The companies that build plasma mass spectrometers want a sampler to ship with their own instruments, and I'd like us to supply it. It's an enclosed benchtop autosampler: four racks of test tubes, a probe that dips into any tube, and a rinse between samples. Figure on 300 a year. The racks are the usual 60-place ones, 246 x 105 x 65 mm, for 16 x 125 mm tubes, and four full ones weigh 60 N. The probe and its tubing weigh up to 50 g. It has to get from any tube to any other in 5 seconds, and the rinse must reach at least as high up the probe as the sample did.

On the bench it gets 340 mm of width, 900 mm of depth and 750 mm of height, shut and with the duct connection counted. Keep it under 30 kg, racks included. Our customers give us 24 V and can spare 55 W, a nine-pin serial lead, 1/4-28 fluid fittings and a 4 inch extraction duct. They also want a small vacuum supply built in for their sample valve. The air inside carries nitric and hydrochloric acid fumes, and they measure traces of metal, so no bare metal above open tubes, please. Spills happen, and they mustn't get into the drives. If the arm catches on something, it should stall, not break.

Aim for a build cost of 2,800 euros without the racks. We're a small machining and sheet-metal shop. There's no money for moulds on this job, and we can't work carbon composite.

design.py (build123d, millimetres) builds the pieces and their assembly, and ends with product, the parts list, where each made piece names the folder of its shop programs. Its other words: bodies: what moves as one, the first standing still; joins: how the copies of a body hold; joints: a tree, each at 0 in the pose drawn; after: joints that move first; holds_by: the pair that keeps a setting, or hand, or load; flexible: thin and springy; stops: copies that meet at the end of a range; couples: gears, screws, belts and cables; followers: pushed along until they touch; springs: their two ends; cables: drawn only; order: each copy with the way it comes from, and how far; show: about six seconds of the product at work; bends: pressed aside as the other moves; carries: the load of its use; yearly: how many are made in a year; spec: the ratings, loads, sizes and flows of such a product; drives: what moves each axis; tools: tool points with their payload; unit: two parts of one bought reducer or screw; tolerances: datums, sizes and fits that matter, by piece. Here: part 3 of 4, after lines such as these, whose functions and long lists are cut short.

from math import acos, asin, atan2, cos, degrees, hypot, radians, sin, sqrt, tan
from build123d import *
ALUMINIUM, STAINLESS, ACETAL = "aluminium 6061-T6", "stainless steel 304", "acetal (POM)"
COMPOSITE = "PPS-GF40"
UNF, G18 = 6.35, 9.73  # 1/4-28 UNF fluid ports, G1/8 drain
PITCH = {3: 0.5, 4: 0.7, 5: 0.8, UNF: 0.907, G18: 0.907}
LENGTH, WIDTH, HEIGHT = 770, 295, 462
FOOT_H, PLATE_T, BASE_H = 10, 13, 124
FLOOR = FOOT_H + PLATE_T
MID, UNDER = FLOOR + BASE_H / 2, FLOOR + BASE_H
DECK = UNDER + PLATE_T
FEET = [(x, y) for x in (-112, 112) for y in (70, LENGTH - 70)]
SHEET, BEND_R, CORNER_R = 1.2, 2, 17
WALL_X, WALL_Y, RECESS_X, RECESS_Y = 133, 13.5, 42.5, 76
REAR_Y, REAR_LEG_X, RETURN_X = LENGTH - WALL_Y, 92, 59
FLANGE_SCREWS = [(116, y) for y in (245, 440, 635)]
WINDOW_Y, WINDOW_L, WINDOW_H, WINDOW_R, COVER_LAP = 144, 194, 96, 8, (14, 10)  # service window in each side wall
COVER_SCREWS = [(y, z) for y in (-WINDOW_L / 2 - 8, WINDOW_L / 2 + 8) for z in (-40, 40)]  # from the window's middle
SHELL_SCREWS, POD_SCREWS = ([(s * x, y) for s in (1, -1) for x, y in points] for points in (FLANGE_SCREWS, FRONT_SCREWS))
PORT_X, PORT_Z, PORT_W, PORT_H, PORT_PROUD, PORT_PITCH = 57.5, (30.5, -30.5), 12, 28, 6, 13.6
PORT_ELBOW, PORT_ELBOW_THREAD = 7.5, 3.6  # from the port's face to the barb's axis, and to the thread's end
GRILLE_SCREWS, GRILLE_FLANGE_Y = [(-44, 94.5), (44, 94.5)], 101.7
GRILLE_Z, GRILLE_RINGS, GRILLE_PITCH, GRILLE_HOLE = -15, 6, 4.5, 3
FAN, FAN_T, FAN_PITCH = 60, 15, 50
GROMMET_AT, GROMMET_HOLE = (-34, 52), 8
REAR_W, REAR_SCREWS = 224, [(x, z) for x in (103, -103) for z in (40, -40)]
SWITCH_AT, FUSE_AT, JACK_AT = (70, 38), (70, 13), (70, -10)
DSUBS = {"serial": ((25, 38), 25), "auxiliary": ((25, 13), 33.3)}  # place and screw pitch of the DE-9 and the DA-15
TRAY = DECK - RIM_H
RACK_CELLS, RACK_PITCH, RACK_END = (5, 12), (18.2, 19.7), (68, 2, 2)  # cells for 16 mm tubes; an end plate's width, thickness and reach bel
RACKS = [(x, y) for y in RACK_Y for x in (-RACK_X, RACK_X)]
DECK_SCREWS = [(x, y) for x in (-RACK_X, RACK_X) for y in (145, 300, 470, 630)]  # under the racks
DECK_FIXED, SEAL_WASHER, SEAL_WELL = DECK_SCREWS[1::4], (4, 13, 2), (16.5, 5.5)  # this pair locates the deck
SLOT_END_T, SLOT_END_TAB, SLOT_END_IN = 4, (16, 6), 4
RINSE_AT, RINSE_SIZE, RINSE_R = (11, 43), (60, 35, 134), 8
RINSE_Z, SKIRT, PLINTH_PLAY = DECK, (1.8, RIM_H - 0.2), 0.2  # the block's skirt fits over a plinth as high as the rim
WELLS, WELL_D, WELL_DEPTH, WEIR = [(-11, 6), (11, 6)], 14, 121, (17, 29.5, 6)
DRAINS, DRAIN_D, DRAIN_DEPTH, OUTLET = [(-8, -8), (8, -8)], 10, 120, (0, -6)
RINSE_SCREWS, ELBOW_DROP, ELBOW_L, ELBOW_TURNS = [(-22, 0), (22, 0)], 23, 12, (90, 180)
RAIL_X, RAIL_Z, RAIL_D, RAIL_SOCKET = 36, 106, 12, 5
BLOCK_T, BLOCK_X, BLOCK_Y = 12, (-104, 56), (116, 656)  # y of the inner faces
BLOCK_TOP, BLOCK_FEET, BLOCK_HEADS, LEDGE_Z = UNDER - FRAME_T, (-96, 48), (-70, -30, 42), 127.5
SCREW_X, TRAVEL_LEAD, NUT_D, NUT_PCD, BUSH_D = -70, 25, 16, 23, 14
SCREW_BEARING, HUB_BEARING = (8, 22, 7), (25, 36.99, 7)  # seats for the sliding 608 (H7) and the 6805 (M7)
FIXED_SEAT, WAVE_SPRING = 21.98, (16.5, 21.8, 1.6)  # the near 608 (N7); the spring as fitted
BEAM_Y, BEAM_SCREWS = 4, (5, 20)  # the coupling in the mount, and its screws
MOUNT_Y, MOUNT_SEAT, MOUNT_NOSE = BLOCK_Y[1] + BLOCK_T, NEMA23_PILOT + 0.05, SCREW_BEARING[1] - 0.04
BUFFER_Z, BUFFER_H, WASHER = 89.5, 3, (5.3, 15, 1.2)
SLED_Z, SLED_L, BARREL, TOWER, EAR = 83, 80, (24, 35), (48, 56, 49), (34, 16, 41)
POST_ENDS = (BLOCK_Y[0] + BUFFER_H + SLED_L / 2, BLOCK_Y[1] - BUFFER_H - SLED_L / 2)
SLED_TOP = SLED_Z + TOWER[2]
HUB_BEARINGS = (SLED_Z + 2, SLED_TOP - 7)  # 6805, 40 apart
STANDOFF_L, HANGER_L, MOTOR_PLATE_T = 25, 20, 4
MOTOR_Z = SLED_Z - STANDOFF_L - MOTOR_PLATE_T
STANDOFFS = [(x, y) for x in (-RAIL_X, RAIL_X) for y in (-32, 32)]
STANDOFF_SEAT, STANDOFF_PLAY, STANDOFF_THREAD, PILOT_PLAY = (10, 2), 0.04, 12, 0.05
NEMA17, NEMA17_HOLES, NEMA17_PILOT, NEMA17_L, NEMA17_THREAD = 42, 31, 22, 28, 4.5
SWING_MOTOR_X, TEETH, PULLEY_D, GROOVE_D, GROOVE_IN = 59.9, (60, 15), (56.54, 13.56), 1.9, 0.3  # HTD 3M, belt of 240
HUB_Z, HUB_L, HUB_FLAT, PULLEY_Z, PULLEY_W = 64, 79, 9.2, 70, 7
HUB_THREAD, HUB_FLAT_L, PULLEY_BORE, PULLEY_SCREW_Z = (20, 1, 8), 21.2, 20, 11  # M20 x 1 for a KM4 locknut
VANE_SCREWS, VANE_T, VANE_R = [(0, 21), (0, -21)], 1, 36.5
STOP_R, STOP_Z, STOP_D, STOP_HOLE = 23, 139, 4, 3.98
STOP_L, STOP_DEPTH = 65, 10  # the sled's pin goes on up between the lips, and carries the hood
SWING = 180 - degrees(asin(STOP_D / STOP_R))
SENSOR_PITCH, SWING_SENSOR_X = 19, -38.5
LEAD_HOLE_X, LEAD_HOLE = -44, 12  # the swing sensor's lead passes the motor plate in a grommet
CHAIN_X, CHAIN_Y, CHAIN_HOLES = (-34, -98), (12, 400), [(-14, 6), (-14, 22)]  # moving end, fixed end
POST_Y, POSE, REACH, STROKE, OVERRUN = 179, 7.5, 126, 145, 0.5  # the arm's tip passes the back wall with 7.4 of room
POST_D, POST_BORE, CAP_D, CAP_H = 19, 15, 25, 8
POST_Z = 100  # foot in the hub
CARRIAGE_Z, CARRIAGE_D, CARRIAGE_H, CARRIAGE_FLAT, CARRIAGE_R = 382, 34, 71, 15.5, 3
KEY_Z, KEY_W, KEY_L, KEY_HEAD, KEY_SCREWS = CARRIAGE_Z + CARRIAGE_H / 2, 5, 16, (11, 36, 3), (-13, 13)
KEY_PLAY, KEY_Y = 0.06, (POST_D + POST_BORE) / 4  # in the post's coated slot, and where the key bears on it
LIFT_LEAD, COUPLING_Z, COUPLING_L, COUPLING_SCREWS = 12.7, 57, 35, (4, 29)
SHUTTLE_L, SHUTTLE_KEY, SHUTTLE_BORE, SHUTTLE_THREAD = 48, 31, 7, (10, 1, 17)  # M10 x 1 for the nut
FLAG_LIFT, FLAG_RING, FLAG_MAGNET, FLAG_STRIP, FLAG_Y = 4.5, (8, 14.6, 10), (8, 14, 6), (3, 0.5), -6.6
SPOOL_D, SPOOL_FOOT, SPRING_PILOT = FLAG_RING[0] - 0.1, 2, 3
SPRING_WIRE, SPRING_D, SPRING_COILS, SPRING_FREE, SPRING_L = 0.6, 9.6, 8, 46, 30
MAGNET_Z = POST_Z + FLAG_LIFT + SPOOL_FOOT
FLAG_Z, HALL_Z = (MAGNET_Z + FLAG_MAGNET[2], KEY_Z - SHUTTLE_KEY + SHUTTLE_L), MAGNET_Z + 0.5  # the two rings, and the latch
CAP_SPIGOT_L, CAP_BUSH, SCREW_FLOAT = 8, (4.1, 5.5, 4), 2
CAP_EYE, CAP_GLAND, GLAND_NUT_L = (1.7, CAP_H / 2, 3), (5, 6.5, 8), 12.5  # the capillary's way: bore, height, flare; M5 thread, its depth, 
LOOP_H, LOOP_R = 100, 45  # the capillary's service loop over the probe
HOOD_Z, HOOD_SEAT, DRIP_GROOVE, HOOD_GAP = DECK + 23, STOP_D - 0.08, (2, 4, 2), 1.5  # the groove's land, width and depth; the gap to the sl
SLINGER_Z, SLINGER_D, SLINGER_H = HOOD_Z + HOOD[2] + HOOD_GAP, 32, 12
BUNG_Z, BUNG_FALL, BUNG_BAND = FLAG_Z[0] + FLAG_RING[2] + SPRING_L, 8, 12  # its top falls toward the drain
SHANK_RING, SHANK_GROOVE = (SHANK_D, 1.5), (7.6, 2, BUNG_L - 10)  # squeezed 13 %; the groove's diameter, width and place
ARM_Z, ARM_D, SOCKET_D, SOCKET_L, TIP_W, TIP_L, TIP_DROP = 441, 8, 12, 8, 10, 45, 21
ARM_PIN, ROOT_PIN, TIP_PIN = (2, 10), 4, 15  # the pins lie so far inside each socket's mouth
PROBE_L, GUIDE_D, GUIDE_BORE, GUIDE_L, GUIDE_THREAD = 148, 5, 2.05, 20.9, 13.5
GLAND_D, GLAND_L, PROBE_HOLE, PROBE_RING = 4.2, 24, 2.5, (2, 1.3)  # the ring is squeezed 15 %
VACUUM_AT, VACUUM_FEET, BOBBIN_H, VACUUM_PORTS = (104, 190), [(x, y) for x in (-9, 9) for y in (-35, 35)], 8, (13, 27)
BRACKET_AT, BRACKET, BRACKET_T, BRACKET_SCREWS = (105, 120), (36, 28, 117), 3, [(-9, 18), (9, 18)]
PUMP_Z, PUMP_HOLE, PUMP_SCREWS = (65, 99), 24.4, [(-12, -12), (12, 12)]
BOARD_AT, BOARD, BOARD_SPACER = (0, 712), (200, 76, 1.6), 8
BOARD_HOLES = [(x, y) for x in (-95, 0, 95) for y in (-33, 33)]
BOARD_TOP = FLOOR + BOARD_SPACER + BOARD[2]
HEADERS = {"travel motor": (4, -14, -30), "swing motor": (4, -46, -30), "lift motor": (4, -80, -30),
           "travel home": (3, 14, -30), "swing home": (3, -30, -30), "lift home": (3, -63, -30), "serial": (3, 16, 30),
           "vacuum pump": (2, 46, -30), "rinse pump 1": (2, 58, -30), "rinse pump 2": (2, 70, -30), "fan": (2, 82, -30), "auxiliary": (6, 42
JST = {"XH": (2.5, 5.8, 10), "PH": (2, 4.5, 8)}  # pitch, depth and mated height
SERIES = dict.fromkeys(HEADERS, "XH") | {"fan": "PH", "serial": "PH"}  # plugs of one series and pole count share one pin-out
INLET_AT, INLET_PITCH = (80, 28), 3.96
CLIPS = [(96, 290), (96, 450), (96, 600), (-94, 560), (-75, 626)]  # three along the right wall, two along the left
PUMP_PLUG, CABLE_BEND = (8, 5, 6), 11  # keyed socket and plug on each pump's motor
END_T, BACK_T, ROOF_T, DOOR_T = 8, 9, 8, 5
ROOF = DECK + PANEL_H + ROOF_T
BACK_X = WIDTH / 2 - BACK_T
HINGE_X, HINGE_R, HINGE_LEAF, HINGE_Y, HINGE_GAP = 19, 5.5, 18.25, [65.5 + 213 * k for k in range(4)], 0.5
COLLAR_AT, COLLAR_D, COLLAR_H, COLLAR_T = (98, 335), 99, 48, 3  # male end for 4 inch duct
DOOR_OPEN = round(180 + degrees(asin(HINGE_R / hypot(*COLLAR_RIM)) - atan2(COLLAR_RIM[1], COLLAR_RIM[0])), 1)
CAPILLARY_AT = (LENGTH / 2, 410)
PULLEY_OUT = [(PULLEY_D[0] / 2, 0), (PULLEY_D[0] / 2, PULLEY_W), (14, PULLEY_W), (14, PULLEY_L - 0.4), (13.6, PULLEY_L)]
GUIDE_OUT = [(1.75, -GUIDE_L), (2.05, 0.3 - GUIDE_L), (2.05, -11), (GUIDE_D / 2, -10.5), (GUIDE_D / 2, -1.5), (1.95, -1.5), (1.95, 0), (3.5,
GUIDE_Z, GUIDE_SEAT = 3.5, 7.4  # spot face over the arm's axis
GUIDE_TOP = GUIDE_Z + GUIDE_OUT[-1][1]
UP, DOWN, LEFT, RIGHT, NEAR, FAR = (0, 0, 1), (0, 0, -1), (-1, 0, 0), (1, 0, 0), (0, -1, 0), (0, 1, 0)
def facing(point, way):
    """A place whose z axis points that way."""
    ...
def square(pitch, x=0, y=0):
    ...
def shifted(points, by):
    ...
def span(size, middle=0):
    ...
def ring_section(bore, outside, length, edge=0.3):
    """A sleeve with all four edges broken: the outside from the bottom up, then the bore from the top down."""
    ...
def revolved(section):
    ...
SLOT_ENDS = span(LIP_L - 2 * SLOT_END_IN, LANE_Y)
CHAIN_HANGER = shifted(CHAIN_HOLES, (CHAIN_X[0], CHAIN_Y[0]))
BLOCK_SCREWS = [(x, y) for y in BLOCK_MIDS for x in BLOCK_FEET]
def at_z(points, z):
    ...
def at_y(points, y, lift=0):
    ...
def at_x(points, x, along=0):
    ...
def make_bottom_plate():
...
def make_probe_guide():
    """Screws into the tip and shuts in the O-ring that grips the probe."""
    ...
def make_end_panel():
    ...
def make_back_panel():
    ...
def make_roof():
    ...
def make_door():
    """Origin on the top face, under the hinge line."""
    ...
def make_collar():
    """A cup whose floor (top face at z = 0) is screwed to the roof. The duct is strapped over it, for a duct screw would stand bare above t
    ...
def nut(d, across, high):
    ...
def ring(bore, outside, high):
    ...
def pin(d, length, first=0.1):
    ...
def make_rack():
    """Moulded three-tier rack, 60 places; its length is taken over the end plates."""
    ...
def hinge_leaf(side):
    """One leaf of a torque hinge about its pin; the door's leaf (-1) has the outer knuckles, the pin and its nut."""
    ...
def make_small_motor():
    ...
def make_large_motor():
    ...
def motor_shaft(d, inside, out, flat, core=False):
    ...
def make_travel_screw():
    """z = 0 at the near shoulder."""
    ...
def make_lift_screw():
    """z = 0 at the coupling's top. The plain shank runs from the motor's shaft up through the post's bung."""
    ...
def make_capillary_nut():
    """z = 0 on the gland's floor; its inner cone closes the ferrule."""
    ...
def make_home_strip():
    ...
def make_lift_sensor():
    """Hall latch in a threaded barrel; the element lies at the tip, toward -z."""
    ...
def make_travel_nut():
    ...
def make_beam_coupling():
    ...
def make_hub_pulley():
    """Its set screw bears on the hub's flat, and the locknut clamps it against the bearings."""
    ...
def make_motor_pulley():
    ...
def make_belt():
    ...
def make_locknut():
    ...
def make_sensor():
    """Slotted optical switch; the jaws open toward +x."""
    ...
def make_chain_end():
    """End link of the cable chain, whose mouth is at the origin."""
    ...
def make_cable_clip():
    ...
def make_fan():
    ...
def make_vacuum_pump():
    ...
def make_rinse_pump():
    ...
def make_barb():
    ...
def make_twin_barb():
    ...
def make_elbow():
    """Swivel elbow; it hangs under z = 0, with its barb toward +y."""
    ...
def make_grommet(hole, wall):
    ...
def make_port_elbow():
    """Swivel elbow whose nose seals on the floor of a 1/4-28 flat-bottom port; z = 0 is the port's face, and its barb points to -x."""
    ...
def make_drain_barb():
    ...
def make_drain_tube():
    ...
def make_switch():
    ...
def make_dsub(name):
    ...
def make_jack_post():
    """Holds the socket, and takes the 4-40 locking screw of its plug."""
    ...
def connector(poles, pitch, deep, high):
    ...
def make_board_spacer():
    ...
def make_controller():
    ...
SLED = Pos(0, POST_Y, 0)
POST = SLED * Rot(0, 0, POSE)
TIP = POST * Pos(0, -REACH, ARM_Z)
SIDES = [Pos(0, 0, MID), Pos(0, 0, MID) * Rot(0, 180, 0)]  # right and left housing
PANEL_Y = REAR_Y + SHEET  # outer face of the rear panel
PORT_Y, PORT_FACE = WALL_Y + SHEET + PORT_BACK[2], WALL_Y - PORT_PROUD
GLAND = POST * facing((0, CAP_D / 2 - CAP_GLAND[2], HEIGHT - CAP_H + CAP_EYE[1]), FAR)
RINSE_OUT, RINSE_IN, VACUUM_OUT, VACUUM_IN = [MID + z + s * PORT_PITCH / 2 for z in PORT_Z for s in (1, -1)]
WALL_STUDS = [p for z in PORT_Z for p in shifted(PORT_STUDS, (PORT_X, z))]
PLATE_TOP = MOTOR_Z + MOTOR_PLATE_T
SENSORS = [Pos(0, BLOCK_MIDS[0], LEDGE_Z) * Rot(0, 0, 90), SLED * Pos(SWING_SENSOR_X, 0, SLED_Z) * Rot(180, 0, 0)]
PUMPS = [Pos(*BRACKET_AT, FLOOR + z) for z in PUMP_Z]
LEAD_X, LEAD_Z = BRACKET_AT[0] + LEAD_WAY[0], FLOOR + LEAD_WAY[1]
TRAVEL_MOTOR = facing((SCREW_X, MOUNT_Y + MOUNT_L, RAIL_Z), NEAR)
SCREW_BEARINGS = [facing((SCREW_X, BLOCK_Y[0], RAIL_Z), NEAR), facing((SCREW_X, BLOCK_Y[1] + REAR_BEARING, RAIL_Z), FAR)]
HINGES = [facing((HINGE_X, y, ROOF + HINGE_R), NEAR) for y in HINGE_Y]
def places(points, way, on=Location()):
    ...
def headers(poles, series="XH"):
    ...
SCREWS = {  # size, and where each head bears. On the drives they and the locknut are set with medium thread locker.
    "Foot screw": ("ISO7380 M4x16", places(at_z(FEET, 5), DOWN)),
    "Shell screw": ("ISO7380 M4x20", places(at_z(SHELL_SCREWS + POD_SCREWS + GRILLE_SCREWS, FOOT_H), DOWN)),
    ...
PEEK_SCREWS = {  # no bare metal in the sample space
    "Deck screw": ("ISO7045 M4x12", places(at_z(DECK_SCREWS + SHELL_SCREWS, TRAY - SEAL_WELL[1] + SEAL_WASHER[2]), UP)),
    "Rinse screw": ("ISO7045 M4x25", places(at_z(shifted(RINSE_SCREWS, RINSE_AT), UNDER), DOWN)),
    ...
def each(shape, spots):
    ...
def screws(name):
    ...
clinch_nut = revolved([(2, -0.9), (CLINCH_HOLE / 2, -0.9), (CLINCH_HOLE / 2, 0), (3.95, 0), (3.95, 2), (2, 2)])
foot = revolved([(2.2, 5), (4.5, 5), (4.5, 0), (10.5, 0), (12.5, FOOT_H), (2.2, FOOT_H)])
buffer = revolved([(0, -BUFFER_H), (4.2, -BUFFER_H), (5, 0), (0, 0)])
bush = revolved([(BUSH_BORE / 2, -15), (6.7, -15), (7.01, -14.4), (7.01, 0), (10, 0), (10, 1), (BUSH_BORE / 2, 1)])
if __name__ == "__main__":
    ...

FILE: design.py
    bobbin = revolved([(0, -8), (1.5, -8), (1.5, 0), (4, 0), (4, BOBBIN_H), (1.5, BOBBIN_H), (1.5, 4), (0, 4)])
    jack = revolved([(0, -13), (3.25, -13), (3.25, -8), (4, -8), (4, 0), (5, 0), (5, 2), (2.8, 2), (2.8, -7), (1, -7), (1, 1), (0, 1)])
    fuse_holder = revolved([(0, -28), (5, -28), (5, -9), (6, -9), (6, 0), (7.5, 0), (7.5, 3), (5.5, 3), (5.5, 7), (0, 7)])
    probe = revolved([(0.5, -PROBE_L), (0.7, -PROBE_L), (1, 1 - PROBE_L), (1, 0), (2.5, 0), (2.5, 3), (0.5, 3)])
    small_motor, small_shaft, m3_nut = make_small_motor(), motor_shaft(5, NEMA17_L - 2.6, 24, 20, core=True), nut(3, 5.5, 2.4)
    stop_pin, chain_end = pin(STOP_D, STOP_L), make_chain_end()
    ferrule = revolved([(0.78, 0), (2, 0), (2, 2.2), (1.7, 2.2), (1.1, 5.2), (0.78, 5.2)])  # as closed on the 1.6 capillary
    flange_nuts = places(at_z(FLANGE_SCREWS, SHEET - BASE_H / 2), UP) + places(at_z(FLANGE_SCREWS, BASE_H / 2 - SHEET), DOWN)
    leg_nuts, pod_nuts = places(at_y(REAR_SCREWS, REAR_Y - SHEET, MID), NEAR), places(at_z(POD_SCREWS + GRILLE_SCREWS, FLOOR + SHEET), UP)
    cap_bush = revolved(ring_section(CAP_BUSH[0], CAP_BUSH[1] + 0.08, CAP_BUSH[2], 0.2))
    grip = revolved([(0.8, -BACK_T - 2), (2.2, -BACK_T - 2), (3, -BACK_T), (2.25, -BACK_T), (2.25, 0), (4, 0), (4, 2), (0.8, 2)])
    elbows = [Pos(x, y, RINSE_Z) * Rot(0, 0, turn) for (x, y), turn in zip(shifted(WELLS, RINSE_AT), ELBOW_TURNS)]
    on_panel = lambda at, y=PANEL_Y: facing((at[0], y, MID + at[1]), FAR) * Rot(0, 0, 180)

    assembly = Compound(children=[
        Pos(0, 0, FLOOR) * make_bottom_plate(),  # Bottom plate-1
        *each(foot, places(at_z(FEET, 0), UP)),  # Foot
        *screws("Foot screw"),  # Foot screw
        Pos(0, 0, FLOOR) * make_hatch(),  # Hatch-1
        *screws("Hatch screw"),  # Hatch screw
        *each(make_housing(), SIDES),  # Housing
        *each(clinch_nut, [side * spot for side in SIDES for spot in flange_nuts]),  # Clinch nut
        *each(clinch_nut, leg_nuts + pod_nuts),  # Clinch nut
        *each(clinch_nut, [spot for side in SIDES for spot in places(at_x(COVER_SCREWS, WALL_X - SHEET, WINDOW_Y), LEFT, side)]),  # Clinch nut
        *each(make_side_cover(), [side * facing((WALL_X, WINDOW_Y, 0), RIGHT) for side in SIDES]),  # Side cover
        *screws("Cover screw"),  # Cover screw
        *each(pin(3, 15, 0), [spot for side in SIDES for spot in places(at_y(WALL_STUDS, WALL_Y), FAR, side)]),  # Wall stud
        *each(make_port_block(), places([(PORT_X, WALL_Y + SHEET, z) for z in PORT_Z], NEAR, SIDES[0])),  # Port block
        *each(make_blanking_plate(), places([(PORT_X, WALL_Y + SHEET, z) for z in PORT_Z], NEAR, SIDES[1])),  # Blanking plate
        *each(m3_nut, places(at_y(WALL_STUDS, PORT_Y), FAR, SIDES[0]) + places(at_y(WALL_STUDS, WALL_Y + 2 * SHEET), FAR, SIDES[1])),  # Stud nut
        *each(m3_nut, places(at_y(square(FAN_PITCH), RECESS_Y + SHEET + FAN_T, MID + GRILLE_Z), FAR)),  # Stud nut
        *each(make_barb(), places([(PORT_X, PORT_Y, z) for z in (RINSE_OUT, VACUUM_OUT, VACUUM_IN)], FAR)),  # Barb
        facing((PORT_X, PORT_Y, RINSE_IN), FAR) * make_twin_barb(),  # Twin barb-1
        facing((PORT_X, PORT_FACE, RINSE_OUT), NEAR) * make_port_elbow(),  # Port elbow-1
        Pos(0, 0, MID) * make_grille_panel(),  # Grille panel-1
        *each(pin(3, 20, 0), places(at_y(square(FAN_PITCH), RECESS_Y, MID + GRILLE_Z), FAR)),  # Fan stud
        facing((0, RECESS_Y + SHEET, MID + GRILLE_Z), FAR) * make_fan(),  # Fan-1
        facing(at_y([GROMMET_AT], RECESS_Y, MID)[0], FAR) * make_grommet(GROMMET_HOLE, SHEET),  # Grommet-1
        facing((0, PANEL_Y, MID), NEAR) * make_rear_panel(),  # Rear panel-1
        on_panel(SWITCH_AT) * make_switch(),  # Power switch-1
        on_panel(FUSE_AT) * fuse_holder,  # Fuse holder-1
        on_panel(FUSE_AT, PANEL_Y - SHEET - 3) * nut(12, 15, 3),  # Fuse nut-1
        on_panel(JACK_AT) * jack,  # Power jack-1
        on_panel(JACK_AT, PANEL_Y - SHEET - 4) * nut(8, 13, 4),  # Jack nut-1
        on_panel(DSUBS["serial"][0], PANEL_Y - SHEET) * make_dsub("serial"),  # Data socket-1
        on_panel(DSUBS["auxiliary"][0], PANEL_Y - SHEET) * make_dsub("auxiliary"),  # Auxiliary socket-1
        *each(make_jack_post(), places([(x + s, PANEL_Y, MID + z) for (x, z), pitch in DSUBS.values() for s in span(pitch)], FAR)),  # Jack post
        *screws("Panel screw"),  # Panel screw
        *screws("Shell screw"),  # Shell screw

        Pos(0, BLOCK_Y[0], RAIL_Z) * make_front_block(),  # Front block-1
        Pos(0, BLOCK_Y[1], RAIL_Z) * make_rear_block(),  # Rear block-1
        *each(ring(*WASHER), places(at_z(BLOCK_SCREWS, FOOT_H), DOWN)),  # Block washer
        *screws("Block screw"),  # Block screw
        *each(make_rail(), places([(x, BLOCK_Y[0] - RAIL_SOCKET, RAIL_Z) for x in (-RAIL_X, RAIL_X)], FAR)),  # Rail
        *screws("Rail screw"),  # Rail screw
        *each(buffer, [facing((x, y, BUFFER_Z), way) for y, way in zip(BLOCK_Y, (NEAR, FAR)) for x in (-RAIL_X, RAIL_X)]),  # Buffer
        *each(ring(12.6, 22, 7), SCREW_BEARINGS),  # Screw bearing outer
        *each(ring(8, 12.5, 7), SCREW_BEARINGS),  # Screw bearing inner
        facing((SCREW_X, BLOCK_Y[0], RAIL_Z), FAR) * make_travel_screw(),  # Travel screw-1
        SCREW_BEARINGS[1] * Pos(0, 0, SCREW_BEARING[2]) * ring(*WAVE_SPRING),  # Wave spring-1
        facing((SCREW_X, MOUNT_Y, RAIL_Z), FAR) * make_motor_mount(),  # Motor mount-1
        facing((SCREW_X, MOUNT_Y + BEAM_Y, RAIL_Z), FAR) * make_beam_coupling(),  # Beam coupling-1
        *screws("Beam set screw"),  # Beam set screw
        TRAVEL_MOTOR * Rot(0, 0, -90) * make_large_motor(),  # Travel motor-1
        TRAVEL_MOTOR * Rot(0, 0, 90) * motor_shaft(6.35, 38.4, 21, 15),  # Travel rotor-1
        *screws("Mount screw"),  # Mount screw

        SLED * Pos(0, 0, SLED_Z) * make_sled(),  # Sled-1
        *each(bush, [SLED * facing((x, s * SLED_L / 2, RAIL_Z), (0, s, 0)) for s in (-1, 1) for x in (-RAIL_X, RAIL_X)]),  # Rail bush
        SLED * facing((SCREW_X, EAR[1] / 2, RAIL_Z), FAR) * make_travel_nut(),  # Travel nut-1
        *screws("Nut screw"),  # Nut screw
        *each(ring(28.9, 37, 7), [SLED * Pos(0, 0, z) for z in HUB_BEARINGS]),  # Hub bearing outer
        *each(ring(25, 28.8, 7), [SLED * Pos(0, 0, z) for z in HUB_BEARINGS]),  # Hub bearing inner
        SLED * Pos(0, 0, HUB_BEARINGS[0] + 7) * make_outer_spacer(),  # Outer spacer-1
        SLED * Pos(0, 0, HUB_BEARINGS[0] + 7) * make_inner_spacer(),  # Inner spacer-1
        SLED * Pos(0, 0, SLED_TOP) * make_retainer(),  # Retainer-1
        *screws("Retainer screw"),  # Retainer screw
        SLED * Pos(0, STOP_R, SLED_TOP - STOP_DEPTH) * stop_pin,  # Stop pin-1
        SLED * Pos(0, 0, HOOD_Z) * make_slot_hood(),  # Slot hood-1
        *each(make_standoff(), places(at_z(STANDOFFS, PLATE_TOP - STANDOFF_SEAT[1]), UP, SLED)),  # Standoff
        *each(make_chain_hanger(), places(at_z(CHAIN_HANGER, MOTOR_Z - HANGER_L), UP, SLED)),  # Chain hanger
        SLED * Pos(0, 0, MOTOR_Z) * make_motor_plate(),  # Motor plate-1
        SLED * Pos(LEAD_HOLE_X, 0, MOTOR_Z) * make_grommet(LEAD_HOLE, MOTOR_PLATE_T),  # Lead grommet-1
        *screws("Standoff screw"),  # Standoff screw
        *each(small_motor, [SLED * Pos(x, 0, MOTOR_Z) for x in (0, SWING_MOTOR_X)]),  # Sled motor
        *each(small_shaft, [SLED * Pos(0, 0, MOTOR_Z) * Rot(0, 0, 180), SLED * Pos(SWING_MOTOR_X, 0, MOTOR_Z)]),  # Sled rotor
        *screws("Motor screw"),  # Motor screw
        *screws("Tension screw"),  # Tension screw
        SLED * Pos(SWING_MOTOR_X, 0, PULLEY_Z) * make_motor_pulley(),  # Motor pulley-1
        *screws("Pulley set screw"),  # Pulley set screw
        SLED * Pos(0, 0, PULLEY_Z + 0.5) * make_belt(),  # Belt-1
        *each(make_sensor(), SENSORS),  # Home sensor
        *screws("Sensor screw"),  # Sensor screw
        SLED * facing((0, TOWER[1] / 2, HALL_Z), FAR) * make_lift_sensor(),  # Lift sensor-1
        SLED * Pos(CHAIN_X[0], CHAIN_Y[0], MOTOR_Z - HANGER_L - 5) * chain_end,  # Chain end-1
        Pos(CHAIN_X[1], CHAIN_Y[1], FLOOR + 5) * Rot(0, 180, 0) * chain_end,  # Chain end-2
        *screws("Hanger screw"),  # Hanger screw
        *screws("Anchor screw"),  # Anchor screw

        POST * Pos(0, 0, HUB_Z) * make_hub(),  # Hub-1
        POST * facing((0, -10, STOP_Z), NEAR) * pin(STOP_D, 16),  # Hub pin-1
        POST * Pos(0, 0, PULLEY_Z) * make_hub_pulley(),  # Hub pulley-1
        POST * Pos(0, 0, PULLEY_Z + PULLEY_W) * make_home_vane(),  # Home vane-1
        *screws("Vane screw"),  # Vane screw
        POST * Pos(0, 0, HUB_Z) * make_locknut(),  # Locknut-1
        POST * Pos(0, 0, POST_Z) * make_post(),  # Post-1
        *screws("Post set screw"),  # Post set screw
        POST * Pos(0, 0, HEIGHT - CAP_H) * make_cap(),  # Cap-1
        POST * Pos(0, 0, HEIGHT - CAP_H - CAP_SPIGOT_L) * cap_bush,  # Cap bush-1
        GLAND * ferrule,  # Capillary ferrule-1
        GLAND * make_capillary_nut(),  # Capillary nut-1
        POST * Pos(0, 0, SLINGER_Z) * make_slinger(),  # Slinger-1
        POST * Pos(0, 0, BUNG_Z) * make_post_bung(),  # Post bung-1
        POST * Pos(0, 0, BUNG_Z + SHANK_GROOVE[2] + SHANK_GROOVE[1] / 2) * Torus(sum(SHANK_RING) / 2, SHANK_RING[1] / 2),  # Shank ring-1
        *screws("Bung screw"),  # Bung screw
        SLED * Pos(0, 0, COUPLING_Z) * make_lift_coupling(),  # Lift coupling-1
        *screws("Lift set screw"),  # Lift set screw
        SLED * Pos(0, 0, COUPLING_Z + COUPLING_L) * make_lift_screw(),  # Lift screw-1
        POST * Pos(0, 0, KEY_Z - SHUTTLE_KEY) * revolved([(3.21, -14), (5.9, -14), (5.9, 0), (5, 0), (5, 15), (3.21, 15)]),  # Lift nut-1
        POST * Pos(0, 0, KEY_Z - SHUTTLE_KEY) * make_shuttle(),  # Shuttle-1
        *each(make_home_ring(), [POST * Pos(0, 0, z) for z in FLAG_Z]),  # Home ring
        POST * Pos(0, 0, FLAG_Z[0]) * make_home_strip(),  # Home strip-1
        POST * Pos(0, 0, MAGNET_Z) * ring(*FLAG_MAGNET),  # Home magnet-1
        POST * Pos(0, 0, MAGNET_Z - SPOOL_FOOT) * make_magnet_spool(),  # Magnet spool-1
        POST * Pos(0, 0, BUNG_Z - SPRING_L) * make_home_spring(),  # Home spring-1
        POST * Pos(0, 0, CARRIAGE_Z) * make_carriage(),  # Carriage-1
        *each(make_carriage_sleeve(), [POST * Pos(0, 0, CARRIAGE_Z), POST * facing((0, 0, CARRIAGE_Z + CARRIAGE_H), DOWN)]),  # Carriage sleeve
        POST * Pos(0, 0, KEY_Z) * make_drive_key(),  # Drive key-1
        *screws("Key screw"),  # Key screw
        POST * facing((0, -CARRIAGE_FLAT - SOCKET_L, ARM_Z), NEAR) * make_arm_rod(),  # Arm rod-1
        TIP * make_arm_tip(),  # Arm tip-1
        *each(pin(*ARM_PIN), places([(-ARM_PIN[1] / 2, y, ARM_Z) for y in (ROOT_PIN - CARRIAGE_FLAT - SOCKET_L, TIP_L - TIP_PIN - REACH)], RIGHT, POST)),  # Arm pin
        TIP * Pos(0, 0, GUIDE_Z) * make_probe_guide(),  # Probe guide-1
        TIP * Pos(0, 0, TIP_W / 2 - GLAND_L + PROBE_RING[1] / 2) * Torus(sum(PROBE_RING) / 2, PROBE_RING[1] / 2),  # Probe ring-1
        TIP * Pos(0, 0, GUIDE_TOP) * probe,  # Probe-1

        *each(bobbin, places(at_z(shifted(VACUUM_FEET, VACUUM_AT), FLOOR), UP)),  # Bobbin
        Pos(*VACUUM_AT, FLOOR + BOBBIN_H) * make_vacuum_pump(),  # Vacuum pump-1
        *screws("Bobbin screw"),  # Bobbin screw
        Pos(*BRACKET_AT, FLOOR) * make_pump_bracket(),  # Pump bracket-1
        *screws("Bracket screw"),  # Bracket screw
        facing((LEAD_X, BRACKET_AT[1], LEAD_Z), FAR) * make_grommet(GROMMET_HOLE, BRACKET_T),  # Bracket grommet-1
        *each(make_rinse_pump(), PUMPS),  # Rinse pump
        *screws("Pump screw"),  # Pump screw
        *each(make_board_spacer(), places(at_z(shifted(BOARD_HOLES, BOARD_AT), FLOOR), UP)),  # Board spacer
        Pos(*BOARD_AT, FLOOR + BOARD_SPACER) * make_controller(),  # Controller-1
        *screws("Board screw"),  # Board screw
        *each(connector(2, *JST["XH"]), headers(2)),  # Connector 2-pole
        *each(connector(3, *JST["XH"]), headers(3)),  # Connector 3-pole
        *each(connector(4, *JST["XH"]), headers(4)),  # Connector 4-pole
        *each(connector(6, *JST["XH"]), headers(6)),  # Connector 6-pole
        *each(connector(2, *JST["PH"]), headers(2, "PH")),  # Fan connector
        *each(connector(3, *JST["PH"]), headers(3, "PH")),  # Serial connector
        Pos(*shifted([INLET_AT], BOARD_AT)[0], BOARD_TOP) * connector(2, INLET_PITCH, 8.5, 16),  # Supply connector-1

        *each(make_cable_clip(), places(at_z(CLIPS, FLOOR), UP)),  # Cable clip
        *screws("Clip screw"),  # Clip screw

        Pos(0, 0, BLOCK_TOP) * make_structural_plate(),  # Structural plate-1
        *screws("Frame screw"),  # Frame screw
        Pos(0, 0, DECK) * make_deck(),  # Deck-1
        *each(ring(*SEAL_WASHER), places(at_z(DECK_SCREWS + SHELL_SCREWS, TRAY - SEAL_WELL[1]), UP)),  # Sealing washer
        *screws("Deck screw"),  # Deck screw
        Pos(0, 0, DECK) * make_slot_ribbon(-1),  # Left slot ribbon-1
        Pos(0, 0, DECK) * make_slot_ribbon(1),  # Right slot ribbon-1
        *each(make_slot_end(), places([(0, y + SLOT_END_T / 2, DECK) for y in SLOT_ENDS], NEAR)),  # Slot end
        Pos(*RINSE_AT, RINSE_Z) * make_rinse_block(),  # Rinse block-1
        *screws("Rinse screw"),  # Rinse screw
        *each(make_elbow(), elbows),  # Elbow
        Pos(*shifted([OUTLET], RINSE_AT)[0], RINSE_Z) * make_drain_barb(),  # Drain barb-1
        Pos(*shifted([OUTLET], RINSE_AT)[0], RINSE_Z - 17) * make_drain_tube(),  # Drain tube-1
        *each(make_rack(), places(at_z(RACKS, TRAY), UP)),  # Rack

        *each(make_end_panel(), places([(0, END_T, DECK), (0, LENGTH, DECK)], NEAR)),  # End panel
        facing((BACK_X, 0, DECK), RIGHT) * make_back_panel(),  # Back panel-1
        facing((WIDTH / 2, CAPILLARY_AT[0], DECK + CAPILLARY_AT[1]), RIGHT) * grip,  # Capillary grip-1
        Pos(0, 0, ROOF - ROOF_T) * make_roof(),  # Roof-1
        *screws("Sill screw"),  # Sill screw
        *screws("Back screw"),  # Back screw
        *screws("Roof screw"),  # Roof screw
        Pos(*COLLAR_AT, ROOF + COLLAR_T) * make_collar(),  # Collar-1
        *screws("Collar screw"),  # Collar screw
        Pos(HINGE_X, 0, ROOF) * make_door(),  # Door-1
        *each(hinge_leaf(1), HINGES),  # Roof leaf
        *each(hinge_leaf(-1), HINGES),  # Door leaf
        *screws("Hinge screw"),  # Hinge screw
        *screws("Door screw"),  # Door screw
    ])


# ======== The product
def copies(name, last=None, first=1):
    return [f"{name}-{k}" for k in range(first, (last or len((SCREWS | PEEK_SCREWS)[name][1])) + 1)]


def made(material, finish, *names, **words):
    return {name: {"folder": name.lower().replace(" ", "_"), "material": material, "finish": finish, **words} for name in names}


def unit(name, material, finish, grams, *threads):
    return {"bought": name, "material": material, "finish": finish, "grams": grams, **({"threads": list(threads)} if threads else {})}


def thread(d, start, way, length, male=False, pitch=None):
    return {"male": male, "d": d, "pitch": pitch or PITCH[d], "from": list(start), "to": [a + length * b for a, b in zip(start, way)]}


def put(names, way=None, travel=30):
    names = [names] if isinstance(names, str) else names
    return {"put": names, "from": list(way), "travel": travel} if way else {"put": names}


def group(name, *steps):
    return {"group": name, "steps": list(steps)}


def cable(d, finish, *runs):
    """Each run is a body and its points (x, y, z, direction)."""
    return {"d": d, "finish": finish, "through": [[body, list(p[:3]), list(Vector(p[3]).normalized())] for body, points in runs for p in points]}


def on_sled(points):
    return "sled", [(x, POST_Y + y, z, way) for x, y, z, way in points]


def on_post(points):
    """Points (y, z, direction) in the arm's upright plane."""
    return [(*(POST * Pos(0, y, z)).position, tuple(Vector(way).rotate(Axis.Z, POSE))) for y, z, way in points]


def plug(name):
    _, x, y = HEADERS[name]
    return BOARD_AT[0] + x, BOARD_AT[1] + y, BOARD_TOP + JST[SERIES[name]][2], DOWN


def chain_bend(across=0, up=0):
    y, z = POST_ENDS[0] + CHAIN_Y[0], FLOOR + 5.5 + up
    return [(sum(CHAIN_X) / 2, y - (CHAIN_X[0] - CHAIN_X[1]) / 2 - across, z, LEFT), (CHAIN_X[1] - across, y, z, FAR)]


def chain_cable(name, d, start, across, up, rise):
    """From a part on the sled through the chain, the two clips along the left wall and the rear block's window. It crosses to its plug behind the block, so high above it."""
    x, y, z, _ = plug(name)
    moving = [(CHAIN_X[0] + across, CHAIN_Y[0] + along, FLOOR + 6 + up, NEAR) for along in (11, 0)]
    fixed = [(CHAIN_X[1] - across, CHAIN_Y[1] + along, FLOOR + 5 + up, FAR) for along in (0, 32)]
    clips = [(cx - across, cy + along, FLOOR + 7 + up, FAR) for cx, cy in CLIPS[3:] for along in (-5, 5)]
    side, high = clips[-1][0], z + rise
    if x - side > 2 * CABLE_BEND:
        behind = [(side, y - CABLE_BEND, high, FAR), (side + CABLE_BEND, y, high, RIGHT), (x - CABLE_BEND, y, high, RIGHT), (x, y, high - CABLE_BEND, DOWN)]
    else:
        behind = [(x, y - rise, high, FAR)]
    return cable(d, "grey plastic", on_sled(start + moving), ("base", chain_bend(across, up) + fixed + clips + behind + [plug(name)]))


def wall_cable(name, start, across, d=2.5, finish="grey plastic", pole=0):
    """From a part at the rinse end through the clips along the right wall, clear of the sled, to its plug."""
    x, y, z, _ = plug(name)
    wall, high = CLIPS[0][0] + across, z + 17 - across + 0.7 * pole
    run = start + [(wall, cy + along, FLOOR + 7, FAR) for _, cy in CLIPS[:3] for along in (-6, 6)]
    run = [(a, b, c + 0.7 * pole, way) for a, b, c, way in run]
    return cable(d, finish, ("base", run + [(wall, y - 10, high, FAR), (wall - 10, y, high, LEFT), (x + 8, y, high, LEFT), (x - pole * JST[SERIES[name]][0] / 2, y, z, DOWN)]))


def wall_pair(name, start, across):
    return [wall_cable(name, start, across, 1.3, finish, pole) for finish, pole in (("red plastic", 1), ("black plastic", -1))]


def through_bracket(across, before):
    """From a low point over the basin, so far before the pump bracket, through its grommet."""
    x, y = LEAD_X + across, BRACKET_AT[1]
    return [(x - before, y - before - 2, LEAD_Z - 1.5, RIGHT), (x, y - 2, LEAD_Z, FAR), (x, y + BRACKET_T + 2, LEAD_Z, FAR)]


def hose(*points, d=5):
    return cable(d, "clear", ("base", points))


def s_hose(start, end):
    """Two equal arcs from a port's barb to a pump's."""
    chord = (Vector(end) - Vector(start)).normalized()
    return hose((*start, FAR), (*(Vector(start) + Vector(end)) / 2, tuple(2 * chord.Y * chord - Vector(FAR))), (*end, FAR))


def elbow_end(k):
    """The tip of a well's elbow, and the way into it."""
    way = Vector(FAR).rotate(Axis.Z, ELBOW_TURNS[k])
    return *(Vector(*shifted(WELLS, RINSE_AT)[k], RINSE_Z - ELBOW_DROP) + way * ELBOW_L), tuple(-way)


def panel_lead(d, finish, at, depth, loop, end):
    """From a part on the rear panel to the board, round a loop that lets the panel come 100 away."""
    return cable(d, finish, ("base", [(at[0], PANEL_Y - depth, MID + at[1], NEAR), *loop, end]))


def serving(x, y, away=False):
    """Travel and swing that bring the probe over a place on the deck."""
    turn, along = degrees(asin(x / REACH)), sqrt(REACH ** 2 - x ** 2)
    if away:
        turn, along = (180 if x > 0 else -180) - turn, -along
    return {"travel": round(y + along - POST_Y, 2), "swing": round(turn - POSE, 2)}


def cell(rack, column, row):
    return RACKS[rack][0] + (column - 2) * RACK_PITCH[0], RACKS[rack][1] + (row - 5.5) * RACK_PITCH[1]


def dip(over, depth, seconds):
    return [{"move": over, "seconds": seconds}, {"move": {"lift": -depth}, "seconds": round(depth / 140, 1)}, {"move": {"lift": 0}, "seconds": round(depth / 140, 1)}]


CREAM, BLACK, BLACK_COAT, WHITE, TAN = "#ebe6d2 plastic", "#151517 plastic", "#151517 paint", "#f4f4f0 plastic", "#cdb88c plastic"
SMALL_MOTOR, LARGE_MOTOR = "stepper motor NEMA 17 x 28, 1.8 deg, 0.18 N m, 0.7 A, 24 V drive", "stepper motor NEMA 23 x 41, 1.8 deg, 0.55 N m, 1.5 A, 24 V drive"
TRAVEL_SET, LIFT_SET = "lead screw 10 x 25, coated, machined ends, with flanged anti-backlash nut", "lead screw 6.35 x 12.7, PTFE-coated, with a plain 5 mm shank and a thread-mount PEEK nut"
RIBBONS = ["Left slot ribbon-1", "Right slot ribbon-1"]
HINGE = "adjustable friction torque hinge 64 x 36.5, acetal, 2 N m"
TO_TIP, FROM_TIP = (sin(radians(POSE)), -cos(radians(POSE)), 0), (-sin(radians(POSE)), cos(radians(POSE)), 0)
PROBE_TOP = tuple((TIP * Pos(0, 0, GUIDE_TOP + 3)).position)
PROBE_END = tuple((TIP * Pos(0, 0, GUIDE_TOP - PROBE_L)).position)
FLAG_RANGE = [-FLAG_LIFT, HEIGHT - CAP_H - CAP_SPIGOT_L - FLAG_Z[1] - FLAG_RING[2]]
TRAVEL_RANGE, SWING_RANGE = [y - POST_Y for y in POST_ENDS], [round(s * SWING - POSE, 1) for s in (-1, 1)]
PUMP_X, PUMP_Y = BRACKET_AT[0], BRACKET_AT[1] - 40  # tips of the rinse pumps' barbs
LOW_PUMP, HIGH_PUMP = (FLOOR + z for z in PUMP_Z)
VACUUM_Z, BARB_Y = FLOOR + BOBBIN_H, PORT_Y + 13
FEED_X, FEED_Z = GROMMET_AT[0], MID + GROMMET_AT[1]
INLET_PINS = [(x, BOARD_AT[1] + INLET_AT[1], BOARD_TOP + 16, DOWN) for x in span(INLET_PITCH, INLET_AT[0])]
EYE_Z = HEIGHT - CAP_H + CAP_EYE[1]
LOOP_TOP = PROBE_TOP[2] + LOOP_H
SERVICE_LOOP = on_post([(-REACH, PROBE_TOP[2], UP), (-REACH, LOOP_TOP - LOOP_R, UP), (LOOP_R - REACH, LOOP_TOP, FAR)])
CAPILLARY_BOW = on_post([(-CAP_D / 2, EYE_Z, FAR), (CAP_D / 2 - CAP_GLAND[2] + GLAND_NUT_L, EYE_Z, FAR), (38, EYE_Z + 21, UP), (0, EYE_Z + 75, UP)])
ACROSS_ARM = (cos(radians(POSE)), sin(radians(POSE)), 0)
CONNECTORS = [name for n in (2, 3, 4, 6) for name in copies(f"Connector {n}-pole", len(headers(n)))] + ["Fan connector-1", "Serial connector-1", "Supply connector-1"]

product = {
    "name": "Enclosed four-rack autosampler",
    "yearly": 300,
    "pieces": {
        **made("PP", CREAM, "Bottom plate", "Hatch", "Deck", "Slot hood", "Collar"),
        **made("rubber FKM", "black rubber", "Slot end"),
        **made("PP", "#c9cbcb plastic", "Rinse block"),
        **made("steel DC01", "#121214 paint", "Housing", "Grille panel", "Rear panel", "Blanking plate", "Side cover"),
        **made("mild steel S235", "grey paint", "Structural plate"),
        **made("PTFE", WHITE, "Port block", "Slinger", "Post bung"),
        **made("PTFE", BLACK, "Carriage sleeve"),
        **made(ALUMINIUM, "aluminium", "Front block", "Rear block", "Motor mount", "Sled", "Motor plate", "Standoff", "Chain hanger", "Inner spacer", "Outer spacer", "Hub", "Lift coupling"),
        **made(STAINLESS, "stainless steel", "Pump bracket", "Retainer", "Home vane", "Home spring"),
        **made(STAINLESS, "dark grey paint", "Rail"),
        **made("stainless steel 316", BLACK_COAT, "Post"),
        **made("PPSU", BLACK, "Cap", "Drive key", "Shuttle", "Home ring", "Magnet spool", "Carriage"),  # they stand in acid fumes
        **made(COMPOSITE, BLACK, "Arm rod"),
        **made("PPSU", BLACK, "Arm tip", threads=[thread(GUIDE_D, (0, 0, GUIDE_Z), DOWN, GUIDE_THREAD - TIP_W / 2 + GUIDE_Z)]),
        **made("PTFE", BLACK, "Probe guide", threads=[thread(GUIDE_D, (0, 0, GUIDE_OUT[4][1]), DOWN, GUIDE_OUT[4][1] - GUIDE_OUT[3][1], True)]),
        **made("acrylic", "clear", "End panel", "Back panel", "Roof", "Door"),
        **made("FR4", "green plastic", "Controller"),

        **{name: {"bought": size} for name, (size, _) in SCREWS.items()},
        **{name: {"bought": size, "material": "PEEK", "finish": TAN} for name, (size, _) in PEEK_SCREWS.items()},
        "Clinch nut": {"bought": "CLINCH M4"},
        "Wall stud": {"bought": "STUD M3x15", "finish": "#121214 paint"},
        "Fan stud": {"bought": "STUD M3x20", "finish": "#121214 paint"},
        "Stud nut": {"bought": "ISO4032 M3"},
        "Stop pin": {"bought": f"ISO2338 {STOP_D}x{STOP_L}", "material": "stainless steel 316", "finish": "stainless steel"},
        "Hub pin": unit("hardened dowel pin ISO 8734, 4 m6 x 16", "bearing steel 100Cr6", "steel", 1.6),
        "Block washer": unit("large washer ISO 7093, size 5", "steel", "zinc steel", 1.4),
        "Wave spring": unit("wave washer for a 22 mm bearing, 2.8 free, 62 N at 1.6", "spring steel", "steel", 0.6),
        "Jack post": unit("D-sub jack post, M3 male and 4-40 female", "brass C360", "chrome", 0.8, thread(3, (0, 0, 0), DOWN, 5, True)),
        "Arm pin": {"bought": "ISO2338 2x10", "material": "PEEK", "finish": BLACK},
        "Sealing washer": unit("sealing washer 4 x 13 x 2, PEEK with a bonded FKM face", "PEEK", TAN, 0.3),
        "Cap bush": unit("acid-proof polymer plain bush 4 x 5.5 x 4", "PEEK", BLACK, 0.1),
        "Home strip": unit("pultruded carbon strip 3 x 0.5, cut to length", "carbon fibre", BLACK, 0.8),
        "Home magnet": unit("ring magnet 14 x 8 x 6, NdFeB N42, poles on its faces, PTFE-coated", "steel", "dark grey paint", 4.7),
        "Lift sensor": unit("Hall latch 5 V 5 mA, 1.3 mT, in an M5 barrel, with lead", "PBT-GF30", BLACK, 2, thread(5, (0, 0, 0), DOWN, 9, True)),
        "Capillary nut": unit("flangeless tube nut M5 for 1/16 inch tube", "PEEK", BLACK, 0.2, thread(CAP_GLAND[0], (0, 0, 9), DOWN, 6.3, True)),
        "Capillary ferrule": unit("flangeless ferrule for 1/16 inch tube", "PTFE", WHITE, 0.1),
        "Capillary grip": unit("rubber grommet 1.6 x 4.5, for a 9 mm wall", "rubber FKM", "#d8d8d4 plastic", 0.3),
        **{f"{side} slot ribbon": {**unit(f"lip seal by the metre, acid-proof PP-based TPE, dovetail foot 6, {side.lower()} length", "TPE", CREAM, 20), "flexible": True} for side in ("Left", "Right")},
        "Probe ring": {"bought": "ORING 2x1.3", "material": "rubber FKM"},
        "Shank ring": {"bought": "ORING 5x1.5", "material": "rubber FKM"},
        "Buffer": {"bought": "FOOT 10x3"},
        "Power switch": {"bought": "SWITCH rocker"},
        "Power jack": {"bought": "JACK 5.5x2.1"},
        "Jack nut": {"bought": "ISO4035 M8x1"},
        **{f"{name} bearing {side}": {"bought": f"BEARING {size}"} for name, size in (("Screw", 608), ("Hub", 6805)) for side in ("outer", "inner")},
        "Foot": unit("rubber foot 25 x 10 with steel washer", "rubber", "black rubber", 6),
        "Grommet": unit("rubber grommet 5 x 8", "rubber EPDM", "black rubber", 0.3),
        "Lead grommet": unit("rubber grommet 9 x 12, for a 4 mm plate", "rubber EPDM", "black rubber", 0.6),
        "Bracket grommet": unit("split rubber grommet 5 x 8, for a 3 mm plate", "rubber EPDM", "black rubber", 0.4),
        "Bobbin": unit("rubber bobbin mount 8 x 8, M3 male and female", "rubber", "black rubber", 2, thread(3, (0, 0, 0), DOWN, 8, True), thread(3, (0, 0, BOBBIN_H), DOWN, 4)),
        "Rail bush": unit("flanged polymer plain bush 12 x 14 x 15, bore E10 once pressed in", ACETAL, "#d9c964 plastic", 1),
        "Travel motor": unit(LARGE_MOTOR, "steel", "blackened steel", 475),
        "Travel rotor": unit(LARGE_MOTOR, "steel", "steel", 14),
        "Sled motor": unit(SMALL_MOTOR, "steel", "blackened steel", 185, *[thread(3, p, DOWN, NEMA17_THREAD) for p in at_z(square(NEMA17_HOLES), 0)]),
        "Sled rotor": unit(SMALL_MOTOR, "steel", "steel", 7.5),
        "Travel screw": unit(TRAVEL_SET, STAINLESS, "stainless steel", 310),
        "Travel nut": unit(TRAVEL_SET, ACETAL, BLACK, 10),
        "Lift screw": unit(LIFT_SET, STAINLESS, "stainless steel", 71),
        "Lift nut": unit(LIFT_SET, "PEEK", TAN, 2.5, thread(10, (0, 0, 0), UP, 15, True, 1)),
        "Beam coupling": unit("beam coupling 20 x 25, bores 6.35 and 8", ALUMINIUM, "aluminium", 17, *[thread(4, (0, -10, z), FAR, 7) for z in BEAM_SCREWS]),
        "Motor pulley": unit("timing pulley HTD 3M, 15 teeth, bore 5", ALUMINIUM, "aluminium", 6, thread(3, (8, 0, -4.2), LEFT, 5.5)),
        "Hub pulley": unit("timing pulley HTD 3M, 60 teeth, bore 20 H7, tapped M3 in hub and side", ALUMINIUM, "aluminium", 46,
                           thread(3, (0, PULLEY_OUT[2][0], PULLEY_SCREW_Z), NEAR, 4), *[thread(3, p, UP, PULLEY_W) for p in at_z(VANE_SCREWS, 0)]),
        "Belt": unit("timing belt HTD 240-3M-6", "rubber CR", "black rubber", 4),
        "Locknut": unit("bearing locknut KM4, M20 x 1", "steel", "steel", 19, thread(20, (0, 0, 0), UP, 6, pitch=1)),
        "Home sensor": unit("slotted optical sensor 5 V 20 mA, gap 4, with lead", "PC", BLACK, 3),
        "Chain end": unit("end bracket of cable carrier 10 x 14, R32", "PA6", BLACK, 4),
        "Cable clip": unit("screw-down cable clip 15 x 8", "PA6", WHITE, 1),
        "Fan": unit("fan 60 x 15, 24 V 2 W", "PBT-GF30", BLACK, 45),
        "Vacuum pump": unit("diaphragm vacuum pump, PTFE head, clamp-nut ports, keyed plug, 24 V 12 W", "PPS-GF40", "#d8d8d4 plastic", 230),
        "Rinse pump": unit("diaphragm liquid pump, PTFE head, clamp-nut ports, keyed plug, 50 mL/min, 24 V 4 W", "PPS-GF40", "#d8d8d4 plastic", 75, *[thread(3, p, NEAR, 8) for p in at_y(PUMP_SCREWS, 0)]),
        "Barb": unit("hose barb 1/4-28 to 3 mm, with clamp nut and captive FKM seal", "PP", WHITE, 0.6, thread(UNF, (0, 0, 0), DOWN, 6, True)),
        "Twin barb": unit("twin hose barb 1/4-28 to 2 x 3 mm, with clamp nuts and captive FKM seal", "PP", WHITE, 1, thread(UNF, (0, 0, 0), DOWN, 6, True)),
        "Elbow": unit("swivel elbow barb 1/4-28 to 3 mm, with clamp nut and captive FKM seal", "PP", WHITE, 1.2, thread(UNF, (0, 0, 0), UP, 7, True)),
        "Port elbow": unit("swivel elbow barb 1/4-28 flat-bottom to 3 mm, with clamp nut", "PP", WHITE, 0.8, thread(UNF, (0, 0, 0), DOWN, PORT_ELBOW_THREAD, True)),
        "Drain barb": unit("hose barb G1/8 to 6.4 mm, with captive FKM seal", "PP", WHITE, 2, thread(G18, (0, 0, 0), UP, 8, True)),
        "Drain tube": unit("soft clear hose 9.5 x 6.4", "silicone", "clear", 2),
        "Probe": unit("sample probe, carbon fibre sealed in PFA, bore 1.0", "PTFE", "#8c8c88 plastic", 1),
        "Rack": unit("test tube rack, 60 places for 16 mm tubes, 246 x 105 x 65", "PP", "#f0efdf plastic", 160),
        "Roof leaf": unit(HINGE, ACETAL, "#22222a plastic", 10),
        "Door leaf": unit(HINGE, ACETAL, "#22222a plastic", 21),
        "Fuse holder": unit("panel fuse holder 5 x 20 with fuse T 3.15 A", "PBT-GF30", BLACK, 7, thread(12, (0, 0, 0), DOWN, 9, True, 1)),
        "Fuse nut": unit("panel nut M12 x 1", "PA6", BLACK, 0.4, thread(12, (0, 0, 0), UP, 3, pitch=1)),
        **{name: unit(f"D-sub {shell} panel connector with M3 inserts", "steel", "zinc steel", grams, *[thread(3, (x, 0, 0), DOWN, 4) for x in span(pitch)])
           for name, shell, grams, (_, pitch) in zip(("Data socket", "Auxiliary socket"), ("DE-9", "DA-15"), (8, 11), DSUBS.values())},
        "Board spacer": unit("hexagon spacer M3 x 8, male and female", "brass C360", "brass", 1.6, thread(3, (0, 0, 0), DOWN, 8, True), thread(3, (0, 0, BOARD_SPACER), DOWN, 6)),
        **{f"Connector {n}-pole": unit(f"JST XH header and plug, {n} poles, 3 A", "PA6", WHITE, 0.3 * n) for n in (2, 3, 4, 6)},
        "Fan connector": unit("JST PH header and plug, 2 poles, 2 A", "PA6", WHITE, 0.3),
        "Serial connector": unit("JST PH header and plug, 3 poles, 2 A", "PA6", WHITE, 0.4),
        "Supply connector": unit("JST VH header and plug, 2 poles, 10 A", "PA6", WHITE, 2),
    },
    "tolerances": {  # the flanks on which the drive key slides
        "Post": {"general": "ISO 2768-mK", "features": [{"at": [x, KEY_Y, POST_SLOT[0]], "place": 0.01} for x in span(KEY_W + SLOT_COAT)]},
        "Drive key": {"general": "ISO 2768-mK", "features": [{"at": [x, KEY_Y, 0], "place": 0.01} for x in span(KEY_W - KEY_PLAY)]},
    },
    "bodies": {
        "base": ["Bottom plate-1"],
        "sled": ["Sled-1", *copies("Rail bush", 4), "Travel nut-1", *copies("Nut screw"), *copies("Hub bearing outer", 2), "Outer spacer-1", "Retainer-1", *copies("Retainer screw"),
                 "Stop pin-1", "Slot hood-1", *copies("Standoff", 4), *copies("Chain hanger", 2), "Motor plate-1", "Lead grommet-1", *copies("Standoff screw"), *copies("Sled motor", 2), *copies("Motor screw"), *copies("Tension screw"), "Belt-1",
                 "Home sensor-2", *copies("Sensor screw", 4, 3), "Lift sensor-1", "Chain end-1", *copies("Hanger screw")],
        "post": ["Hub-1", "Hub pin-1", *copies("Hub bearing inner", 2), "Inner spacer-1", "Hub pulley-1", "Pulley set screw-2", "Home vane-1", *copies("Vane screw"), "Locknut-1",
                 "Post-1", "Post set screw-1", "Slinger-1", "Post bung-1", "Shank ring-1", "Bung screw-1", "Home spring-1", "Cap-1", "Cap bush-1", "Capillary ferrule-1", "Capillary nut-1"],
        "arm": ["Carriage-1", *copies("Carriage sleeve", 2), "Drive key-1", *copies("Key screw"), "Shuttle-1", "Lift nut-1", "Arm rod-1", "Arm tip-1", *copies("Arm pin", 2), "Probe guide-1", "Probe ring-1", "Probe-1"],
        "travel screw": ["Travel screw-1", *copies("Screw bearing inner", 2), "Beam coupling-1", *copies("Beam set screw"), "Travel rotor-1"],
        "swing rotor": ["Sled rotor-2", "Motor pulley-1", "Pulley set screw-1"],
        "lift screw": ["Lift screw-1", "Sled rotor-1", "Lift coupling-1", *copies("Lift set screw")],
        "home flag": ["Home strip-1", *copies("Home ring", 2), "Magnet spool-1", "Home magnet-1"],
        "door": ["Door-1", *copies("Door leaf", 4), *copies("Door screw")],
    },
    "joins": [
        *[[name, sheet, "press"] for name, sheet in zip(copies("Clinch nut", 22), 6 * ["Housing-1"] + 6 * ["Housing-2"] + 2 * (2 * ["Housing-1"] + 2 * ["Housing-2"]) + 2 * ["Grille panel-1"])],
        *[[name, sheet, "press"] for name, sheet in zip(copies("Clinch nut", 30, 23), 4 * ["Housing-1"] + 4 * ["Housing-2"])],
        *[[name, sheet, "press"] for name, sheet in zip(copies("Wall stud", 8), 4 * ["Housing-1"] + 4 * ["Housing-2"])],
        *[[name, "Grille panel-1", "press"] for name in copies("Fan stud", 4)],
        ["Grommet-1", "Grille panel-1", "snap"], ["Lead grommet-1", "Motor plate-1", "snap"], ["Capillary grip-1", "Back panel-1", "snap"],
        *[[name, "Deck-1", "snap"] for name in RIBBONS],
        *[[name, "Deck-1", "press"] for name in copies("Slot end", 2)],
        ["Power switch-1", "Rear panel-1", "snap"],
        *[[name, on, "glue"] for name, on in zip(copies("Buffer", 4), 2 * ["Front block-1"] + 2 * ["Rear block-1"])],  # self-adhesive
        ["Screw bearing outer-1", "Front block-1", "press"],
        *[[name, "Travel screw-1", "press"] for name in copies("Screw bearing inner", 2)],
        *[[name, "Sled-1", "press"] for name in (*copies("Rail bush", 4), *copies("Hub bearing outer", 2), "Stop pin-1")],
        *[[name, "Hub-1", "press"] for name in (*copies("Hub bearing inner", 2), "Hub pin-1")],
        ["Cap-1", "Post-1", "press"], ["Cap bush-1", "Cap-1", "press"], ["Slinger-1", "Post-1", "press"], ["Post bung-1", "Post-1", "press"], ["Slot hood-1", "Stop pin-1", "press"],
        *[[name, "Home strip-1", "glue"] for name in copies("Home ring", 2)], ["Magnet spool-1", "Home ring-1", "glue"],
        *[[name, "Carriage-1", "press"] for name in copies("Carriage sleeve", 2)],
        ["Arm tip-1", "Arm rod-1", "glue"], ["Arm rod-1", "Carriage-1", "glue"],
        *[[name, "Arm rod-1", "press"] for name in copies("Arm pin", 2)],
        ["Probe-1", "Probe ring-1", "press"],  # a friction grip of about 1 N, which slips if the probe meets a capped tube
        ["Drain tube-1", "Drain barb-1", "press"],
        *[[name, "Deck-1", "rests"] for name in copies("Rack", 4)],
        *[[name, "Controller-1", "solder"] for name in CONNECTORS],
    ],
    "joints": [
        {"name": "travel", "type": "slide", "on": "base", "moves": "sled", "at": [RAIL_X, POST_Y, RAIL_Z], "axis": FAR, "range": TRAVEL_RANGE},
        {"name": "swing", "type": "hinge", "on": "sled", "moves": "post", "at": [0, POST_Y, RAIL_Z], "axis": UP, "range": SWING_RANGE},
        {"name": "lift", "type": "slide", "on": "post", "moves": "arm", "at": [0, POST_Y, KEY_Z], "axis": UP, "range": [-STROKE, OVERRUN],
         "after": serving(*cell(0, 1, 8))},  # the controller dips by SAMPLE_DIP and RINSE_DIP, and travels or swings only while the home flag is up
        {"name": "home flag", "type": "slide", "on": "post", "moves": "home flag", "at": [0, POST_Y, FLAG_Z[0]], "axis": UP, "range": FLAG_RANGE},
        {"name": "travel screw", "type": "hinge", "on": "base", "moves": "travel screw", "at": [SCREW_X, BLOCK_Y[1], RAIL_Z], "axis": FAR},
        {"name": "swing rotor", "type": "hinge", "on": "sled", "moves": "swing rotor", "at": [SWING_MOTOR_X, POST_Y, MOTOR_Z], "axis": UP},
        {"name": "lift screw", "type": "hinge", "on": "post", "moves": "lift screw", "at": [0, POST_Y, HEIGHT - CAP_H - 6], "axis": UP},  # its motor stands on the sled
        {"name": "door", "type": "hinge", "on": "base", "moves": "door", "at": [HINGE_X, HINGE_Y[0], ROOF + HINGE_R], "axis": FAR, "range": [0, DOOR_OPEN],
         "holds_by": ["Roof leaf-1", "Door leaf-1"]},  # all four hinges hold, 8 N m (6.4 when worn) against 5.1 at 48 degrees; one is named
    ],
    "stops": [
        {"joint": "travel", "at": TRAVEL_RANGE[0], "between": ["Sled-1", "Buffer-1"]}, {"joint": "travel", "at": TRAVEL_RANGE[1], "between": ["Sled-1", "Buffer-3"]},
        *[{"joint": "swing", "at": end, "between": ["Hub pin-1", "Stop pin-1"]} for end in SWING_RANGE],
        *[{"joint": "lift", "at": end, "between": ["Drive key-1", "Post-1"]} for end in (-STROKE, OVERRUN)],
        {"joint": "home flag", "at": FLAG_RANGE[0], "between": ["Magnet spool-1", "Hub-1"]}, {"joint": "home flag", "at": FLAG_RANGE[1], "between": ["Home ring-2", "Cap-1"]},
        {"joint": "door", "at": 0, "between": ["Door-1", "End panel-1"]}, {"joint": "door", "at": DOOR_OPEN, "between": ["Door-1", "Collar-1"]},
    ],
    "couples": [
        {"follows": "travel screw", "drive": "travel", "ratio": -360 / TRAVEL_LEAD, "between": ["Travel screw-1", "Travel nut-1"], "unit": True},
        {"follows": "swing rotor", "drive": "swing", "between": ["Motor pulley-1", "Hub pulley-1"], "belt": "Belt-1"},
        {"follows": "lift screw", "drive": "lift", "ratio": -360 / LIFT_LEAD, "between": ["Lift screw-1", "Lift nut-1"], "unit": True},
    ],
    "followers": [{"joint": "home flag", "between": ["Home ring-2", "Shuttle-1"], "toward": -1}],
    "springs": [{"copy": "Home spring-1", "from": ["home flag", [0, POST_Y, BUNG_Z - SPRING_L]], "to": ["post", [0, POST_Y, BUNG_Z]]}],
    "bends": [[name, by] for name in RIBBONS for by in ("Post-1", "Stop pin-1")],
    "drives": [  # running torque taken as 0.7 of holding torque, lead screws at 60 %, the belt at 90 %; the lift runs at 0.42 A, and its seal takes 7 N mm
        {"joint": "travel", "by": ["Travel motor-1", "Travel rotor-1"], "rated": 54, "peak": 78, "speed": 250},
        {"joint": "swing", "by": ["Sled motor-2", "Sled rotor-2"], "rated": 0.43, "peak": 0.64, "speed": 180},
        {"joint": "lift", "by": ["Sled motor-1", "Sled rotor-1"], "rated": 20, "peak": 29, "speed": 150, "with": "swing"},
    ],
    "tools": [{"on": "Arm tip-1", "at": PROBE_END, "payload_kg": 0.05}],
    # Rails: 24 V 6 A from the external supply, through jack, 3.15 A fuse and rocker switch (which cuts every drive) to J1 and Q1, which blocks a reversed plug; 5 V 0.5 A from U1.
    # Travel motor 1.4 A: driver U4, "travel motor" cable. Swing motor 0.7 A and lift motor 0.42 A: drivers U5 and U6, their cables in the chain.
    # Home sensors 5 V, 20 mA at most: inputs of U2; "travel home" along the wall, "swing home" and "lift home" in the chain. The lift is homed first.
    # Vacuum pump 0.5 A: Q2 behind the resettable fuse F1. Rinse pumps 0.17 A: Q3 and Q4 behind F2 and F3. Fan 0.08 A: straight on 24 V. All four along the wall.
    # Host: RS-232 through U3, "serial" cable, DE-9. Valve output 0.25 A (Q5 behind F4) and three switch lines that bear 30 V either way: "auxiliary" cable, DA-15.
    # The fan and the serial lead end in JST PH plugs, so they cannot change places with a pump's or a sensor's XH plug.
    # Open-loop steppers: no brakes or encoders.
    "cables": [
        cable(10, BLACK, on_sled([(CHAIN_X[0], CHAIN_Y[0], FLOOR + 6, NEAR)]), ("base", [*chain_bend(), (CHAIN_X[1], CHAIN_Y[1], FLOOR + 5.2, FAR)])),
        chain_cable("lift motor", 3, [(0, 26, 30.5, FAR), (-11, 37, 29, LEFT), (-20, 37, 27.5, LEFT)], 3, -1.6, 11),
        chain_cable("swing motor", 3, [(SWING_MOTOR_X, 26, 30.5, FAR), (48, 38, 32, LEFT), (-20, 38, 32, LEFT)], 2.5, 1.6, 18),
        chain_cable("lift home", 2, [(0, TOWER[1] / 2 + 4, HALL_Z, FAR), (0, 40, HALL_Z - 9, DOWN), (0, 41.5, 56, DOWN), (-14, 44, 39, LEFT), (-24, 43, 37, LEFT)], -1.5, -1.6, 8),

        chain_cable("swing home", 2, [(SWING_SENSOR_X - 7, 0, 78, LEFT), (-52, 0, 71, DOWN), (LEAD_HOLE_X - 2, 0, 56, DOWN), (-38, 13, 46, FAR), (-37.5, 26, 46, FAR), (-37.5, 33, 39, DOWN)], -3.5, 1.6, 22),
